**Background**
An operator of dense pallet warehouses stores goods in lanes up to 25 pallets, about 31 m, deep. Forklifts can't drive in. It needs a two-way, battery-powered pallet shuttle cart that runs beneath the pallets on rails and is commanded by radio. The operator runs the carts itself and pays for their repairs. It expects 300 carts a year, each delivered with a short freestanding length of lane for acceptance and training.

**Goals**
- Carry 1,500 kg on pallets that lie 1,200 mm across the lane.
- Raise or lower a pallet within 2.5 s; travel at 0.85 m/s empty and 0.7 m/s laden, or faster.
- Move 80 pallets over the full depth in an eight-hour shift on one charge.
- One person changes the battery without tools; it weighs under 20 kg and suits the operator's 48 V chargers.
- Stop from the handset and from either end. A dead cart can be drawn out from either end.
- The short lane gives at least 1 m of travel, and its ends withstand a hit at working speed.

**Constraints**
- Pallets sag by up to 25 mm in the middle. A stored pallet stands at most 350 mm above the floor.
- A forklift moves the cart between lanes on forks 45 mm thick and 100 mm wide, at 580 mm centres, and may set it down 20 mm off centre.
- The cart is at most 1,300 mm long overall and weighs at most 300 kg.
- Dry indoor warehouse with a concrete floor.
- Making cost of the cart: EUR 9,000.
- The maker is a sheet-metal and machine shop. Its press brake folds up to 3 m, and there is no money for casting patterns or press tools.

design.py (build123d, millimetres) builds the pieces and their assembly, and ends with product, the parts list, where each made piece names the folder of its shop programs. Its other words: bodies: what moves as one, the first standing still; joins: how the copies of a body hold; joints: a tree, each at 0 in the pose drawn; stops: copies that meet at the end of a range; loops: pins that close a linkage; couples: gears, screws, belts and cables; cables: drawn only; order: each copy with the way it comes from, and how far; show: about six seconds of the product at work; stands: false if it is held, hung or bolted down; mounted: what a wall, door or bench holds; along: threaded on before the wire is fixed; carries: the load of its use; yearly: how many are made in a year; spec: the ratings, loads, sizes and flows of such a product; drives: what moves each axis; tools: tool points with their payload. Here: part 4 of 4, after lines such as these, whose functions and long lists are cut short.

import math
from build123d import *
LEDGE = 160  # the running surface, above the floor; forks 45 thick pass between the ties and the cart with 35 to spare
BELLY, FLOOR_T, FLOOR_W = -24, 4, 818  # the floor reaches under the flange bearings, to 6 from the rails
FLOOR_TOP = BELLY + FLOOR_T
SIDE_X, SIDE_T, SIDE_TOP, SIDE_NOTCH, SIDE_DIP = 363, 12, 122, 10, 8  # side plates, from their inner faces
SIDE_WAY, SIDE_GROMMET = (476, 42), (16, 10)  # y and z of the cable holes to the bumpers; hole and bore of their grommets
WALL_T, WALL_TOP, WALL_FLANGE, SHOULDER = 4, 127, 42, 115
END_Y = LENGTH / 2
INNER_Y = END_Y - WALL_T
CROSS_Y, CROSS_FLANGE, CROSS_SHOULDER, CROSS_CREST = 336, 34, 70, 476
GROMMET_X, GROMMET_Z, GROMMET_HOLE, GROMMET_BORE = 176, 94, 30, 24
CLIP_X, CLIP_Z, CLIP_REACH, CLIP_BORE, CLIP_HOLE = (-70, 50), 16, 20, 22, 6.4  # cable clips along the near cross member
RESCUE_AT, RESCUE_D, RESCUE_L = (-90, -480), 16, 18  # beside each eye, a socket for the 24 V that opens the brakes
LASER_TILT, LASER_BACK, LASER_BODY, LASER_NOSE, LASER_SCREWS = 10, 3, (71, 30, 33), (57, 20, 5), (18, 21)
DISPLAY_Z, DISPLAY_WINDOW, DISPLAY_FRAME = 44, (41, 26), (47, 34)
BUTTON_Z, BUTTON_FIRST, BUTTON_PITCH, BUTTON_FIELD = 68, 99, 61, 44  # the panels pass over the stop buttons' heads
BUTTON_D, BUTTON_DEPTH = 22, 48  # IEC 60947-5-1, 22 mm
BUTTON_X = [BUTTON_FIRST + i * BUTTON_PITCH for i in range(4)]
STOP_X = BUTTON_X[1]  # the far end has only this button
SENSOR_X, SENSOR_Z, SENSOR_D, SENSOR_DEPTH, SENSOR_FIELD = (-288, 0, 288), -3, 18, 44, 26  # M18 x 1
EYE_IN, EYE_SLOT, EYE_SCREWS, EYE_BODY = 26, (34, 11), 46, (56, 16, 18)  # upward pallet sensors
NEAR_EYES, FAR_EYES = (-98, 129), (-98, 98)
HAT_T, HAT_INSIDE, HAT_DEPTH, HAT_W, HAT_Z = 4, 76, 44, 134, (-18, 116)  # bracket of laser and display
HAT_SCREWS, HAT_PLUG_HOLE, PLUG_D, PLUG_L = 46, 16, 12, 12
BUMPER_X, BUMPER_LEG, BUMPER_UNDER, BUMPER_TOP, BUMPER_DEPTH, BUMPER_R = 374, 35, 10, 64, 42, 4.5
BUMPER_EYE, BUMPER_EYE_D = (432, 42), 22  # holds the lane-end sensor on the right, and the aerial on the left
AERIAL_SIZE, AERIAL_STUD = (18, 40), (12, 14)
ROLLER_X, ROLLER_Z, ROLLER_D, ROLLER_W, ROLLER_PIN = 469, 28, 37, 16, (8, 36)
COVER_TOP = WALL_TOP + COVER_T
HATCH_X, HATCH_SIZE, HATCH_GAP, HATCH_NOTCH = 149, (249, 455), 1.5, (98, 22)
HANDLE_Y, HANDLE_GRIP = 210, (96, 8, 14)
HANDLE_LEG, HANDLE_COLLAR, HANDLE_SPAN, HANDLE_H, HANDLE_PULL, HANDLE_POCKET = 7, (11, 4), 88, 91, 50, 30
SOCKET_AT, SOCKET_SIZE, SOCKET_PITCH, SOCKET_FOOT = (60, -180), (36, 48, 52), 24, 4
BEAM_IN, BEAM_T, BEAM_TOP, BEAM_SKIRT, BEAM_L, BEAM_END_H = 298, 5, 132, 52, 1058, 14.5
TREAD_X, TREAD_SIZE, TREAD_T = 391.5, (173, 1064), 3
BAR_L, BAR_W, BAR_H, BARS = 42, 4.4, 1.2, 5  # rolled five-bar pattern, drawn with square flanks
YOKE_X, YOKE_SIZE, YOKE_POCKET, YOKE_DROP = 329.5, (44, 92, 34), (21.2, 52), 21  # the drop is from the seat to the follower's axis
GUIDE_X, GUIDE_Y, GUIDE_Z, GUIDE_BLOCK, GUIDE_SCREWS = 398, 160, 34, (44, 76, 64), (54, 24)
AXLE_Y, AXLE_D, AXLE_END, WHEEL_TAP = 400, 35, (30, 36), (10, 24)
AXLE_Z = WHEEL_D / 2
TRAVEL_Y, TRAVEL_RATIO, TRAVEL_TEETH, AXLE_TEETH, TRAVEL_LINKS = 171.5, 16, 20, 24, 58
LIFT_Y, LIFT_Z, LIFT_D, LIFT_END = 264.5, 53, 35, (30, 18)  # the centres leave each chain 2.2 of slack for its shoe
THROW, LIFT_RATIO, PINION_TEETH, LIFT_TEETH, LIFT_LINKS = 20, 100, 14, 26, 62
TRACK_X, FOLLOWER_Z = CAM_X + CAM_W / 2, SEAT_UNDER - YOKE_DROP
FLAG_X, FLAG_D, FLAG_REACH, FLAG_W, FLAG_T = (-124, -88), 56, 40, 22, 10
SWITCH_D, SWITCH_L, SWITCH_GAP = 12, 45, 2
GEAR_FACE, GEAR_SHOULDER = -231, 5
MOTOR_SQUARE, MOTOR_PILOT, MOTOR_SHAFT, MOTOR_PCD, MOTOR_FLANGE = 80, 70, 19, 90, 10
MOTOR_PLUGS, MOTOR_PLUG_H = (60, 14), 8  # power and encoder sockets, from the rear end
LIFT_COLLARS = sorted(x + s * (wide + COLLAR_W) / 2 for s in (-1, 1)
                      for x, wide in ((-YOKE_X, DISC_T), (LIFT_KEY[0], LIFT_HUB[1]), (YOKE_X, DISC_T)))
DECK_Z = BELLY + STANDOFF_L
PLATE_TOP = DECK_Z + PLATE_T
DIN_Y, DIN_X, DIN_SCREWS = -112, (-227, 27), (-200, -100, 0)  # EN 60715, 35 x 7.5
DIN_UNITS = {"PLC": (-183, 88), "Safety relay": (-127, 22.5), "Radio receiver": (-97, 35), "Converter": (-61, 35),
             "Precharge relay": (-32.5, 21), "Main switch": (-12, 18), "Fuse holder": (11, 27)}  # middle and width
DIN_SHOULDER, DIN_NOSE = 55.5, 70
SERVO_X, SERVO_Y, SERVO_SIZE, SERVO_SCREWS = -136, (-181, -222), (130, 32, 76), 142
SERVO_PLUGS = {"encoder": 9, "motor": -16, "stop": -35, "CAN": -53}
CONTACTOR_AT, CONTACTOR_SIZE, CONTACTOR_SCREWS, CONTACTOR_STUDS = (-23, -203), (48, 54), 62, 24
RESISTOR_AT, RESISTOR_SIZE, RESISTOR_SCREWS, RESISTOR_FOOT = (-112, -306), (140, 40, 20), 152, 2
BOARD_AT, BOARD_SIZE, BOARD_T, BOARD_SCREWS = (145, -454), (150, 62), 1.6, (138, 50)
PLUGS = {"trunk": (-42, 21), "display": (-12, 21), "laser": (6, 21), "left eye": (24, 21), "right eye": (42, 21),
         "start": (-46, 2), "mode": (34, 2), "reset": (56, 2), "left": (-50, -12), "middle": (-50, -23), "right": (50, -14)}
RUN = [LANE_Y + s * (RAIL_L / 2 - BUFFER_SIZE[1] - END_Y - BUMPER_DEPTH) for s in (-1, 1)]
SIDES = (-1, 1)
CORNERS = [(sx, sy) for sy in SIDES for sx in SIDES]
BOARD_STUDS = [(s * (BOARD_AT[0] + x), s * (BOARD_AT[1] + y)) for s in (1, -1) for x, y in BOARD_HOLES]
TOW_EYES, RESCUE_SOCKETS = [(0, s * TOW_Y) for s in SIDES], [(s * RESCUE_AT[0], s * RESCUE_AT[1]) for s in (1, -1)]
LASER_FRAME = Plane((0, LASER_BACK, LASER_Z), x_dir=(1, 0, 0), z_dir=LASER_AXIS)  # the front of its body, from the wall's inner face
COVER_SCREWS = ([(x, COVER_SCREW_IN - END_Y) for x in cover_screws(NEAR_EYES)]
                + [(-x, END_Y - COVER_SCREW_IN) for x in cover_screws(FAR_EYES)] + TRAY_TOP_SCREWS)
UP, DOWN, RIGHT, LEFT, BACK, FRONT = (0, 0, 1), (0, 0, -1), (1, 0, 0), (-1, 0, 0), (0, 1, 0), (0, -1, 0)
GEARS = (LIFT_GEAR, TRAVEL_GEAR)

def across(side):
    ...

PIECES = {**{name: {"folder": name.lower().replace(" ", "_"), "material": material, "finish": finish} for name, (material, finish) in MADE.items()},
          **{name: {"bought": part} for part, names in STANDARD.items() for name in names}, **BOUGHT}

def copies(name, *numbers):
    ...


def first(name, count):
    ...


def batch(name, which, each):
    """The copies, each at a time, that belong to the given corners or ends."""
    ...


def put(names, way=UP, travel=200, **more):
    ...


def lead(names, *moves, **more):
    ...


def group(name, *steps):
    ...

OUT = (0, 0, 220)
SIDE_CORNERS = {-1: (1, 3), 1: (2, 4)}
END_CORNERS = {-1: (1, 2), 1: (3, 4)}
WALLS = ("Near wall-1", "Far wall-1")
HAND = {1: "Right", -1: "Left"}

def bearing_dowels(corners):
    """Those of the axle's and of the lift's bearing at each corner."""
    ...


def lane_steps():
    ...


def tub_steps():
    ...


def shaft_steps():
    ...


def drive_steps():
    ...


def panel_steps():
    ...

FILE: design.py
def closing_steps():
    steps = [put(["Electrical plate-1"]), put(first("Plate screw", 4)), put(["DIN rail-1"]), put(first("DIN screw", 3)),
             put(first("Servo drive", 2)), put(["Contactor-1"]), put(first("Unit screw", 6)), *[put([f"{name}-1"]) for name in DIN_UNITS],
             put(["Brake resistor-1"]), put(first("Resistor screw", 2)),
             lead(["Battery tray-1"], (20, 0, 0), OUT), put(first("Tray screw", 4)),
             put(["Battery socket-1", *first("Socket contact", 2)]), put(first("Socket screw", 2))]
    # The guide blocks hang loose on their screws, and the tracks on their rollers. The beam comes down with its pins and followers on;
    # the tracks are screwed up to it, and only then are the blocks screwed tight
    for n, (s, corners) in enumerate(SIDE_CORNERS.items(), 1):
        way = across(s)
        for k in corners:
            steps += [group(f"guide {k}", [f"Guide block-{k}"], put([f"Guide bush-{k}"], UP, 80)), put([f"@guide {k}"], way, 120),
                      group(f"follower {k}", [f"Follower yoke-{k}"], put([f"Follower core-{k}", f"Follower roller-{k}"], UP, 60),
                            put([f"Follower pin-{k}"], across(-s), 60), put([f"Follower washer-{k}"], way, 30), put([f"Follower screw-{k}"], way, 30))]
        steps += [put(batch("Guide screw", corners, 4), way, 120), put(copies("Cam track", *corners), way, 60),
                  put(copies("Roller washer", *corners), way, 40), put(copies("Roller screw", *corners), way, 40),
                  group(f"beam {n}", copies("Lifting beam", n), put([f"Right seat-{n}", f"Left seat-{n}", *copies("Beam apron", *corners)], DOWN, 70),
                        put(copies("Beam end", *corners), UP, 40), put(batch("Track dowel", corners, 2) + batch("Yoke dowel", corners, 2), DOWN, 60),
                        *[put([f"@follower {k}"], DOWN, 70) for k in corners], put(batch("Yoke screw", corners, 2), DOWN, 70),
                        put(copies("Guide pin", *corners), DOWN, 60), put(copies("Pin screw", *corners), UP, 50)),
                  put([f"@beam {n}"]), put(batch("Track screw", corners, 2), DOWN, 140),
                  put(copies("Tread plate", n), UP, 30), put(batch("Tread screw", [n], 8), UP, 30)]
    return steps + [put(["Cover-1"], UP, 50), put(first("Cover screw", len(COVER_SCREWS)), UP, 30),
                    group("pack", ["Battery-1", *first("Battery handle", 2)], put(["Hatch-1"], UP, 30), put(first("Hatch screw", 4), UP, 30)), put(["@pack"])]


LANE_STEPS = lane_steps()
CART = group("cart", ["Floor pan-1"], *tub_steps(), *shaft_steps(), *drive_steps(), *panel_steps(), *closing_steps())


def listed(steps):
    return [name for step in steps for name in (listed(step["steps"]) if "group" in step else step["put"]) if name[0] != "@"]


# ---------------------------------------------------------------- bodies, joins and joints
def axle_body(n, corners):
    return copies("Axle", n) + [f"{name}-{k}" for k in corners for name in
                                ("Axle bearing ring", "Axle set screw", "Wheel key", "Wheel hub", "Tyre", "Axle cap", "Wheel bolt")]


def shaft_body(n, corners):
    return ([f"{name}-{n}" for name in ("Lift shaft", "Lift key", "Lift sprocket", "Sprocket set screw")]
            + batch("Shaft collar", [n], len(LIFT_COLLARS)) + batch("Collar set screw", [n], len(LIFT_COLLARS))
            + [f"{name}-{k}" for k in corners for name in ("Lift bearing ring", "Lift set screw", "Lift cam", "Cam key", "Crank key", "Crank", "Crank screw",
                                                           "Cam roller core", "Roller washer", "Roller screw")])


def beam_body(n, corners):
    return ([f"{name}-{n}" for name in ("Lifting beam", "Right seat", "Left seat", "Tread plate")] + batch("Tread screw", [n], 8)
            + [f"{name}-{k}" for k in corners for name in ("Beam end", "Beam apron", "Guide pin", "Pin screw", "Cam track", "Follower yoke",
                                                           "Follower pin", "Follower core", "Follower washer", "Follower screw")]
            + [copy for name in ("Track screw", "Track dowel", "Yoke screw", "Yoke dowel") for copy in batch(name, corners, 2)])


MOVING = {
    "idle axle": axle_body(1, END_CORNERS[-1]),
    "drive axle": axle_body(2, END_CORNERS[1]) + ["Axle key-1", "Axle sprocket-1", "Sprocket set screw-3"]
                  + copies("Shaft collar", 13, 14) + copies("Collar set screw", 13, 14),
    "near lift shaft": shaft_body(1, END_CORNERS[-1]),
    "far lift shaft": shaft_body(2, END_CORNERS[1]) + first("Lift flag", 2) + first("Flag set screw", 2),
    "left beam": beam_body(1, SIDE_CORNERS[-1]), "right beam": beam_body(2, SIDE_CORNERS[1]),
    "lift output": ["Lift reducer output-1", "Pinion key-1", "Lift pinion-1", "Pinion washer-1", "Pinion screw-1"],
    "travel output": ["Travel reducer output-1", "Travel key-1", "Travel sprocket-1", "Travel washer-1", "Travel screw-1"],
    "lift rotor": ["Lift rotor-1", "Lift reducer input-1"], "travel rotor": ["Travel rotor-1", "Travel reducer input-1"],
    **{f"cam roller {k}": [f"Cam roller-{k}"] for k in range(1, 5)}, **{f"guide roller {k}": [f"Guide roller-{k}"] for k in range(1, 5)},
    **{f"follower roller {k}": [f"Follower roller-{k}"] for k in range(1, 5)}, **{f"handle {n}": [f"Battery handle-{n}"] for n in (1, 2)}}
CHASSIS = [name for name in listed([CART]) if not any(name in body for body in MOVING.values())]

# The welds are MAG fillets, stitched along the floor; the beam ends are butt welded and ground flush.
WELDS = ([("Floor pan-1", name) for name in first("Side plate", 2) + first("Cross member", 2) + first("Fork rib", 2) + first("Tow plate", 2)
          + [*WALLS, "Drive bed-1"]]
         + [(side, name) for side in first("Side plate", 2) for name in [*first("Cross member", 2), *WALLS]]
         + [(f"Lifting beam-{n}", name) for n, corners in enumerate(SIDE_CORNERS.values(), 1)
            for name in [f"Right seat-{n}", f"Left seat-{n}", *copies("Beam end", *corners), *copies("Beam apron", *corners)]]
         + [(gusset, name) for k, (sx, sy) in enumerate(CORNERS, 1) for gusset in batch("Wall gusset", [k], 2)
            for name in (f"Side plate-{1 + (sx > 0)}", WALLS[sy > 0])]
         + [(f"Lane stop-{k}", f"Rail-{n}") for n, corners in enumerate(SIDE_CORNERS.values(), 1) for k in corners]
         + [pair for k, (sx, sy) in enumerate(CORNERS, 1)
            for tie, arm, stay, sole in [(f"Lane tie-{1 + (sy > 0)}", f"{HAND[sx * sy]} arm-{1 + (sy > 0)}", f"Arm stay-{k}", f"Foot plate-{k}")]
            for pair in ((tie, arm), (tie, sole), (sole, arm), (sole, stay), (arm, stay))])
PRESSED = ([(name, "Floor pan-1") for name in first("Board standoff", len(BOARD_STUDS)) + first("Plate standoff", 4)]
           + [(name, wall) for s, wall in zip(SIDES, WALLS) for name in batch("Clinch nut", END_CORNERS[s], 3)]
           + [(name, f"Side plate-{n}") for n, corners in enumerate(SIDE_CORNERS.values(), 1) for name in bearing_dowels(corners)]
           + [(name, f"{HAND[sx * sy]} seat-{1 + (sx > 0)}") for k, (sx, sy) in enumerate(CORNERS, 1)
              for name in batch("Track dowel", [k], 2) + batch("Yoke dowel", [k], 2)]
           + [(f"Wheel key-{k}", f"Axle-{(k + 1) // 2}") for k in range(1, 5)]
           + [("Axle key-1", "Axle-2"), ("Lift key-1", "Lift shaft-1"), ("Lift key-2", "Lift shaft-2"), ("Pinion key-1", "Lift reducer output-1"),
              ("Travel key-1", "Travel reducer output-1")]
           + [(f"{a}-{k}", f"{b}-{k}") for k in range(1, 5) for a, b in (("Guide bush", "Guide block"), ("Roller pin", "Bumper"))])
# All screws of the drives are set with thread locker; listed are those that turn under load.
LOCKED = ([pair for k in range(1, 5) for pair in ((f"Roller screw-{k}", f"Crank-{k}"), (f"Crank screw-{k}", f"Lift shaft-{(k + 1) // 2}"),
                                                  (f"Wheel bolt-{k}", f"Axle-{(k + 1) // 2}"))]
          + [("Pinion screw-1", "Lift reducer output-1"), ("Travel screw-1", "Travel reducer output-1")])
JOINS = ([[a, b, "weld"] for a, b in WELDS] + [[a, b, "press"] for a, b in PRESSED] + [[a, b, "glue"] for a, b in LOCKED]
         + [[f"Grip tape-{n}", f"Fork rib-{n}", "glue"] for n in (1, 2)]
         + [[f"{name} rotor-1", f"{name} reducer input-1", "clamp"] for name in ("Lift", "Travel")]
         + [[f"{name}-1", "DIN rail-1", "snap"] for name in DIN_UNITS] + [[name, "Cross member-1", "snap"] for name in first("Cable clip", 3)]
         + [["Cable clip-4", "Cross member-2", "snap"]]
         + [["Battery-1", "Battery tray-1", "rests"]])


def point(x, y, z):
    return [x, y, z + LEDGE]


def hinge(name, place, on="chassis", axis=RIGHT):
    return {"name": name, "type": "hinge", "on": on, "moves": name, "at": point(*place), "axis": axis}


SHAFT_OF = {-1: "near lift shaft", 1: "far lift shaft"}
BEAM_OF = {-1: "left beam", 1: "right beam"}
# The cart travels any length of lane, and the lift shafts can turn all round; the ranges are this lane and the working half turn
JOINTS = [
    {"name": "travel", "type": "slide", "on": "lane", "moves": "chassis", "at": point(0, 0, 0), "axis": BACK, "range": RUN, "lifts_off": True},
    {"name": "lift", "type": "hinge", "on": "chassis", "moves": "near lift shaft", "at": point(0, -LIFT_Y, LIFT_Z), "axis": RIGHT, "range": [0, 180]},
    *[{"name": BEAM_OF[s], "type": "slide", "on": "chassis", "moves": BEAM_OF[s], "at": point(s * GUIDE_X, 0, GUIDE_Z), "axis": UP, "range": [0, 2 * THROW]}
      for s in SIDES],
    hinge("far lift shaft", (0, LIFT_Y, LIFT_Z)), hinge("idle axle", (0, -AXLE_Y, AXLE_Z)), hinge("drive axle", (0, AXLE_Y, AXLE_Z)),
    *[hinge(f"{name} {part}", (GEAR_FACE + reach, gear["y"], gear["z"]))
      for name, gear in zip(("lift", "travel"), GEARS) for part, reach in (("output", 0), ("rotor", gear["length"]))],
    *[hinge(f"cam roller {k}", (sx * TRACK_X, sy * LIFT_Y, LIFT_Z - THROW), SHAFT_OF[sy]) for k, (sx, sy) in enumerate(CORNERS, 1)],
    *[hinge(f"follower roller {k}", (sx * YOKE_X, sy * LIFT_Y, FOLLOWER_Z), BEAM_OF[sx]) for k, (sx, sy) in enumerate(CORNERS, 1)],
    *[hinge(f"guide roller {k}", (sx * ROLLER_X, sy * (END_Y + BUMPER_DEPTH / 2), ROLLER_Z), axis=UP) for k, (sx, sy) in enumerate(CORNERS, 1)],
    *[{"name": f"handle {n}", "type": "slide", "on": "chassis", "moves": f"handle {n}", "at": point(HATCH_X, s * HANDLE_Y, COVER_TOP), "axis": UP,
       "range": [0, HANDLE_PULL], "holds_by": "hand"} for n, s in enumerate(SIDES, 1)]]
# Each train is listed from its work back to its motor; in the cart the motor drives, and only the idle axle follows
COUPLES = [
    {"follows": "idle axle", "drive": "travel", "between": ["Tyre-1", "Rail-1"], "friction": True},
    {"follows": "drive axle", "drive": "travel", "between": ["Tyre-3", "Rail-1"], "friction": True},
    {"follows": "travel output", "drive": "drive axle", "ratio": AXLE_TEETH / TRAVEL_TEETH, "between": ["Travel sprocket-1", "Axle sprocket-1"],
     "belt": "Travel chain-1"},
    {"follows": "travel rotor", "drive": "travel output", "ratio": TRAVEL_RATIO, "between": ["Travel reducer input-1", "Travel reducer output-1"], "unit": True},
    {"follows": "lift output", "drive": "lift", "ratio": LIFT_TEETH / PINION_TEETH, "between": ["Lift pinion-1", "Lift sprocket-1"], "belt": "Lift chain-1"},
    {"follows": "far lift shaft", "drive": "lift output", "ratio": PINION_TEETH / LIFT_TEETH, "between": ["Lift sprocket-2", "Lift pinion-1"],
     "belt": "Lift chain-2"},
    {"follows": "lift rotor", "drive": "lift output", "ratio": LIFT_RATIO, "between": ["Lift reducer input-1", "Lift reducer output-1"], "unit": True}]


# ---------------------------------------------------------------- cables
def cable(d, colour, *corners):
    """A cable that runs straight between its corners and rounds each at a little over three diameters."""
    points = [Vector(point(*c)) for c in corners]
    ways = [(b - a).normalized() for a, b in zip(points, points[1:])]
    through = [(points[0], ways[0])]
    for corner, a, b in zip(points[1:], ways, ways[1:]):
        back = 3.2 * d * math.tan(math.radians(a.get_angle(b)) / 2)
        through += [(corner - a * back, a), (corner + b * back, b)]
    through += [(points[-1], ways[-1])]
    return {"d": d, "finish": f"{colour} rubber", "through": [["chassis", [round(v, 2) for v in p], [round(v, 4) for v in w]] for p, w in through]}


def arch(d, colour, start, high, end, *via):
    """From one upright terminal up to the height high, and down to another."""
    return cable(d, colour, start, (*start[:2], high), *[(*p, high) for p in via], (*end[:2], high), end)


def above(terminal, high):
    return (*terminal[:2], high)


def din(name, x, y):
    """A terminal of a unit on the rail, from the unit's middle."""
    return (DIN_UNITS[name][0] + x, DIN_Y + y, PLATE_TOP + DIN_SHOULDER)


def servo(n, x, y=0):
    """A plug of the lift's (0) or the travel's (1) drive, by its name or its place."""
    return (SERVO_X + SERVO_PLUGS.get(x, x), SERVO_Y[n] + y, PLATE_TOP + SERVO_SIZE[2])


def stud(side, y=0, high=8):
    return (CONTACTOR_AT[0] + side * CONTACTOR_STUDS / 2, CONTACTOR_AT[1] + y, PLATE_TOP + CONTACTOR_SIZE[1] + high)


def motor_plug(gear, n):
    return (GEAR_FACE + gear["length"] + gear["motor"] - MOTOR_PLUGS[n], gear["y"] - 12, gear["z"] + MOTOR_SQUARE / 2 + MOTOR_PLUG_H)


def plug(name, end=1):
    """A socket of the near (1) or far (-1) panel board."""
    return (end * (BOARD_AT[0] + PLUGS[name][0]), end * (BOARD_AT[1] + PLUGS[name][1]), DECK_Z + BOARD_T)


def panel_lead(d, end, start, out, high, name):
    """From the back of a part in an end panel, out into the bay, and down to its socket on the board."""
    x, y, z = start
    return cable(d, "black", (end * x, end * y, z), (end * x, end * (y + out), z), above(plug(name, end), high), plug(name, end))


def grommet_way(end, x=0, z=0, low=CLIP_Z):
    """Out through the near (1) or far (-1) grommet, and down through its clip to the height low; x and z are off the middle of the bundle."""
    inside, outside = -end * (CROSS_Y + WALL_T / 2 - 24), -end * (CROSS_Y + WALL_T + CLIP_REACH + z)
    return [(x - GROMMET_X, inside, GROMMET_Z + z), (x - GROMMET_X, outside, GROMMET_Z + z), (x - GROMMET_X, outside, low)]


def clip_way(turn, x=0, z=0):
    """Through the near grommet, down, and along the clips as far as x = turn."""
    way = grommet_way(1, x, z, CLIP_Z + x)
    return [*way, (turn, *way[-1][1:])]


def bumper_way(side, back):
    """From the back of the part in the near right (1) or left (-1) bumper, through the side plate."""
    (x, z), y = BUMPER_EYE, -SIDE_WAY[0]
    return [(side * x, back, z), (side * x, y, z), (side * (SIDE_X - 28), y, z)]


def turned(end, corners):
    """Points at the near end (1), or their like at the far end (-1)."""
    return [(end * x, end * y, z) for x, y, z in corners]


POLE_Z, BUTTON_BACK, SENSOR_BACK, DISPLAY_BACK = 20, BUTTON_DEPTH - END_Y, SENSOR_DEPTH - END_Y, HAT_DEPTH + PLUG_L - INNER_Y
LASER_LEAD = [tuple(LASER_FRAME.from_local_coords((0, 0, -LASER_BODY[2] - PLUG_L - out)) - Vector(0, INNER_Y)) for out in (0, 20)]
CHOPPER = (SERVO_X + SERVO_SIZE[0] / 2, SERVO_Y[1], POLE_Z)
PLUS, MINUS = [(SOCKET_AT[0] - SOCKET_SIZE[0] / 2, SOCKET_AT[1] + s * SOCKET_PITCH / 2, POLE_Z) for s in (1, -1)]
LIFT_POWER, LIFT_ENCODER, TRAVEL_POWER, TRAVEL_ENCODER = [motor_plug(gear, n) for gear in GEARS for n in (0, 1)]
SWITCH_BACK = LIFT_Y + FLAG_REACH + SWITCH_GAP + SWITCH_L
RELEASE, RESCUE_TAILS = SERVO_PLUGS["stop"] - 4.5, [(x, y, BELLY + RESCUE_L) for x, y in RESCUE_SOCKETS]  # the release inputs share the stop plug

# Supply rails
#   48 V, 24 A at the travel drive's torque limit, from the battery: socket, 50 A fuse, main switch, contactor, both servo drives; 10 mm2 wire.
#   The drives never run together. The main switch is for service; lifting out the battery also cuts everything.
#   The precharge relay fills the drives' 4 mF through 22 ohm (2.5 A, 0.4 s) and only then pulls in the contactor.
#   With the contactor open or the battery full, the travel drive's chopper puts braking energy into the resistor: 2.4 kW at 60 V.
#   24 V, 4 A, from the converter behind the main switch: PLC, safety relay, receiver, drive logic, and the panel boards (1 A fuse on each).
#   24 V for the brakes, 1 A: only through the safety relay's contacts.
#   The left green button wakes the converter by a cable of its own; the PLC holds it on, and lets go at a long press.
# Stop circuit
#   The two red buttons and the receiver's stop contacts, which open only on the handset's stop, lie in series in both channels of the
#   safety relay. Its contacts feed the drives' two safe-torque-off inputs, the brakes' supply and the precharge relay with the contactor's coil.
#   So a stop cuts torque, closes both spring brakes and takes off the 48 V without software. The contactor's mirror contact is in the reset loop,
#   which the right green button closes, or the receiver's reset contact beside it: the handset restarts a cart deep in the lane.
# Recovery
#   A lost link trips nothing: the PLC ends the move, sets the pallet down and returns to the lane's entry, as it does when the battery runs low.
#   A dead cart is reached from either end. A hand-held 24 V pack in the rescue socket feeds the drives' release inputs, one pole for each brake,
#   past the safety relay. The lift's drive shorts its motor meanwhile, so that a half-raised pallet sinks gently; a fully raised one stays up.
#   The cart is then drawn out by the towing eye, with about 0.5 kN when laden.
# Loads and inputs
#   Lift and travel motor, each with its brake: its servo drive's motor and brake outputs, by a hybrid cable 3 x 2.5 + 2 x 0.5 mm2.
#   Lift and travel encoder: its servo drive, by a shielded cable. Servo drives: the PLC, by a cable with CAN and 24 V for their logic.
#   Round sensors, pallet sensors, the other buttons and their lamps, lasers and display: the panel board at their end, and its 16-core
#   trunk to the PLC. The lift switches and end sensors take the boards' spare button sockets; an end sensor's second output takes
#   the lamp's core of its socket, which ends on an input of the PLC. There is no fan.
#   The round sensors look 1 m along the lane, below the laser, and stop the cart before another cart or an obstacle.
#   An end sensor is aimed at the middle of its buffer, whose face is 29 each way. One output slows the cart at 1 m, where the guide play moves
#   the spot by 10; the other sets the encoder's datum at 0.1 m, at creep speed. Laden, the cart travels at 0.75 m/s.
#   The travel drive is set to push with no more than its rated torque; only braking may use the peak.
#   Receiver: the aerial, which stands outside the steel in the near left bumper, by a coaxial cable.
# No lead lies over an axle: all pass beneath. On their way to a grommet the thin leads are tied to the trunk.
# Each lead is drawn to its terminal or socket, without its plug or ties
CABLES = [
    cable(6.5, "red", PLUS, (14, *PLUS[1:]), (14, PLUS[1], 90), above(din("Fuse holder", 7, 36), 90), din("Fuse holder", 7, 36)),
    arch(6.5, "red", din("Fuse holder", -5, -36), 76, din("Main switch", 0, 36)),
    arch(6.5, "red", din("Main switch", 0, -37), 78, stud(1)),
    arch(6.5, "red", stud(-1), 90, servo(0, 57, 8)),
    arch(6.5, "red", servo(0, 33, 8), 90, servo(1, 33, -4)),
    cable(6.5, "black", MINUS, (14, *MINUS[1:]), (14, MINUS[1], 92), (-17, -232, 92), above(servo(1, 57, -4), 92), servo(1, 57, -4)),
    arch(6.5, "black", servo(1, 45, -4), 90, servo(0, 45, 8)),
    arch(3, "red", din("Main switch", -6, -28), 58, din("Precharge relay", -6, -28)),
    arch(3, "red", din("Precharge relay", -2.5, -39), 66, stud(-1, 4.9)),
    arch(4, "yellow", din("Precharge relay", 6, -39), 68, stud(0, 16, 0)),
    cable(4, "white", CHOPPER, (-54, *CHOPPER[1:]), (-54, RESISTOR_AT[1], POLE_Z), (-54, RESISTOR_AT[1], FLOOR_TOP + RESISTOR_SIZE[2])),
    arch(3, "red", din("Main switch", 5, -28), 68, din("Converter", 12, -28)),
    arch(3, "black", din("Converter", -8, -36), 80, servo(0, 51, 13)),
    arch(4, "grey", din("Converter", 0, 40), 70, din("PLC", 32, 40)),
    arch(4, "grey", din("PLC", 22, 28), 62, din("Safety relay", -8, 28)),
    arch(4, "grey", din("PLC", 8, 28), 76, din("Radio receiver", 10, 28)),
    arch(4, "yellow", din("Radio receiver", 0, 28), 62, din("Safety relay", 0, 28)),
    arch(4, "yellow", din("Safety relay", 8, 34), 76, din("Precharge relay", 0, 34)),
    arch(4.5, "yellow", din("Safety relay", -7, -38), 84, servo(0, "stop", 6)),
    arch(4.5, "yellow", servo(0, "stop", -6), 84, servo(1, "stop")),
    arch(4.5, "violet", din("PLC", -6, -30), 84, servo(0, "CAN", 6)),
    arch(4.5, "violet", servo(0, "CAN", -6), 84, servo(1, "CAN")),
    cable(9, "orange", LIFT_POWER, (LIFT_POWER[0], -70, LIFT_POWER[2]), above(servo(0, "motor"), LIFT_POWER[2]), servo(0, "motor")),
    cable(5, "green", LIFT_ENCODER, (LIFT_ENCODER[0], -26, LIFT_ENCODER[2]), (0, -75, LIFT_ENCODER[2]),
          above(servo(0, "encoder"), LIFT_ENCODER[2]), servo(0, "encoder")),
    cable(9, "orange", TRAVEL_POWER, (TRAVEL_POWER[0], 125, TRAVEL_POWER[2]), (-49, 60, 114), (-49, -120, 114), above(servo(1, "motor"), 114), servo(1, "motor")),
    cable(5, "green", TRAVEL_ENCODER, (TRAVEL_ENCODER[0], 130, TRAVEL_ENCODER[2]), (-3, 60, 114), (-3, -130, 114), above(servo(1, "encoder"), 114),
          servo(1, "encoder")),
    cable(8, "grey", din("PLC", 20, -36), above(din("PLC", 20, -36), GROMMET_Z), *clip_way(plug("trunk")[0])[1:],
          above(plug("trunk"), CLIP_Z), plug("trunk")),
    cable(8, "grey", din("PLC", 20, 36), above(din("PLC", 20, 36), 117), (-GROMMET_X, 220, 117), *grommet_way(-1), above(plug("trunk", -1), CLIP_Z),
          plug("trunk", -1)),
    cable(4.5, "yellow", din("Safety relay", 8, -30), above(din("Safety relay", 8, -30), 76), (-116, -215, 76), (-116, -250, 104), *clip_way(STOP_X, 6, -6),
          (STOP_X, -452, CLIP_Z), (STOP_X, -452, BUTTON_Z), (STOP_X, BUTTON_BACK, BUTTON_Z)),
    cable(4.5, "blue", din("Converter", 0, -36), above(din("Converter", 0, -36), 102), (-71, -262, 102), *clip_way(76, 4, 6.5),
          (76, -458, 12), (BUTTON_X[0], -465, BUTTON_Z), (BUTTON_X[0], BUTTON_BACK, BUTTON_Z)),
    cable(4.5, "yellow", din("Safety relay", -6, 34), above(din("Safety relay", -6, 34), 117), (-150, 220, 117), *grommet_way(-1, 4, 6.5, 24),
          (-STOP_X, 452, CLIP_Z), (-STOP_X, 452, BUTTON_Z), (-STOP_X, -BUTTON_BACK, BUTTON_Z)),
    cable(3, "black", din("Radio receiver", -12, -36), above(din("Radio receiver", -12, -36), 76), (-109, -230, 76), (-109, -250, 84), (-192, -280, 84),
          *grommet_way(1, -8, -4), (-230, -440, CLIP_Z), (-280, -SIDE_WAY[0], SIDE_WAY[1]), *bumper_way(-1, AERIAL_STUD[1] - END_Y)[1::-1]),
    cable(3.5, "brown", RESCUE_TAILS[0], above(RESCUE_TAILS[0], 20), *grommet_way(1, -4, -8, 0)[::-1], (-185, -270, 92),
          above(servo(1, RELEASE, -6), 92), servo(1, RELEASE, -6)),
    cable(3.5, "brown", RESCUE_TAILS[1], above(RESCUE_TAILS[1], 12), (60, AXLE_Y, -13), *grommet_way(-1, -6, 6, -13)[::-1], (-190, 220, 117),
          (-190, -130, 117), above(servo(0, RELEASE, 6), 117), servo(0, RELEASE, 6)),
    arch(3.5, "brown", servo(0, RELEASE, -6), 80, servo(1, RELEASE, 6)),
    *[cable(3.5, "black", (x, SWITCH_BACK, LIFT_Z), (x, SWITCH_BACK + 14, LIFT_Z), (x, SWITCH_BACK + 14, 6), (x, AXLE_Y, 6),
            (plug(name, -1)[0] + aside, AXLE_Y + 20, 6), above(plug(name, -1), 6), plug(name, -1))
      for x, name, aside in zip(FLAG_X, ("mode", "start"), (0, 20))],
    *[panel_lead(4, 1, (x, BUTTON_BACK, BUTTON_Z), out, high, name)
      for x, out, high, name in ((BUTTON_X[2], 16, 40, "mode"), (BUTTON_X[3], 16, 30, "reset"))],
    cable(4, "black", (0, DISPLAY_BACK, DISPLAY_Z), (0, -452, DISPLAY_Z), (108, -446, 24), above(plug("display"), 24), plug("display")),
    *[lead for end, eyes, spare in ((1, NEAR_EYES, "start"), (-1, FAR_EYES, "reset")) for lead in (
        cable(4, "black", *turned(end, LASER_LEAD), above(plug("laser", end), 46), plug("laser", end)),
        cable(4, "black", *turned(end, [*bumper_way(1, SENSOR_BACK), (300, -461, 20), (plug(spare)[0] + 24, -461, 20), above(plug(spare), 20), plug(spare)])),
        panel_lead(3.5, end, (eyes[0], EYE_IN + EYE_BODY[1] / 2 - END_Y, 112), 44, 112, "left eye"),
        panel_lead(3.5, end, (eyes[1], EYE_IN + EYE_BODY[1] / 2 - END_Y, 112), 22, 90, "right eye"),
        panel_lead(4, end, (SENSOR_X[0], SENSOR_BACK, SENSOR_Z), 24, 24, "left"),
        panel_lead(4, end, (SENSOR_X[1], SENSOR_BACK, SENSOR_Z), 20, 12, "middle"),
        panel_lead(4, end, (SENSOR_X[2], SENSOR_BACK, SENSOR_Z), 16, 14, "right"))]]

PAYLOAD = 1500

product = {
    "name": "Pallet radio shuttle on its rack lane",
    "yearly": 300,
    "pieces": PIECES,
    "bodies": {"lane": listed(LANE_STEPS), "chassis": CHASSIS, **MOVING},
    "joins": JOINS,
    "joints": JOINTS,
    "stops": [{"joint": "travel", "at": end, "between": [f"Bumper-{k}", f"Buffer-{k}"]} for end, k in zip(RUN, (1, 3))]
             + [{"joint": f"handle {n}", "at": end, "between": [f"Battery handle-{n}", "Battery-1"]} for n in (1, 2) for end in (0, HANDLE_PULL)],
    "loops": [{"between": [BEAM_OF[sx], f"cam roller {k}"], "at": point(sx * TRACK_X, sy * LIFT_Y, LIFT_Z - THROW), "axis": RIGHT, "type": "slot", "along": BACK}
              for k, (sx, sy) in enumerate(CORNERS, 1)],
    "couples": COUPLES,
    # Travel: 3.2 N m x 19.2 x 0.92 on wheels of 60 mm radius, and 2.3 times that at the reducer's limit, in braking only. Lift: 2.4 N m x 186 x 0.85.
    "drives": [{"joint": "travel", "by": ["Travel motor-1", "Travel rotor-1"], "rated": 940, "peak": 2200, "speed": 980, "brake": True},
               {"joint": "lift", "by": ["Lift motor-1", "Lift rotor-1"], "rated": 380, "peak": 594, "speed": 97, "brake": True}],
    "tools": [{"on": f"Tread plate-{n}", "at": point(s * TREAD_X, 0, BEAM_TOP + TREAD_T + BAR_H), "payload_kg": PAYLOAD / 2} for n, s in enumerate(SIDES, 1)],
    "carries": [{"on": [name], "newtons": PAYLOAD * 9.81 / 2} for name in first("Tread plate", 2)],
    # The installer anchors the feet to the floor, as those of any rack
    "stands": False, "mounted": first("Foot plate", 4),
    "cables": CABLES,
    "order": [*LANE_STEPS, CART, put(["@cart"])],
    "show": [{"move": {"travel": 0.7 * RUN[0]}, "seconds": 1}, {"move": {"lift": 180}, "seconds": 2}, {"move": {"travel": 0.8 * RUN[1]}, "seconds": 1.8},
             {"move": {"lift": 0}, "seconds": 2}, {"move": {"travel": 0}, "seconds": 1}],
    "spec": {"grams": 372000, "volts": 48},
}
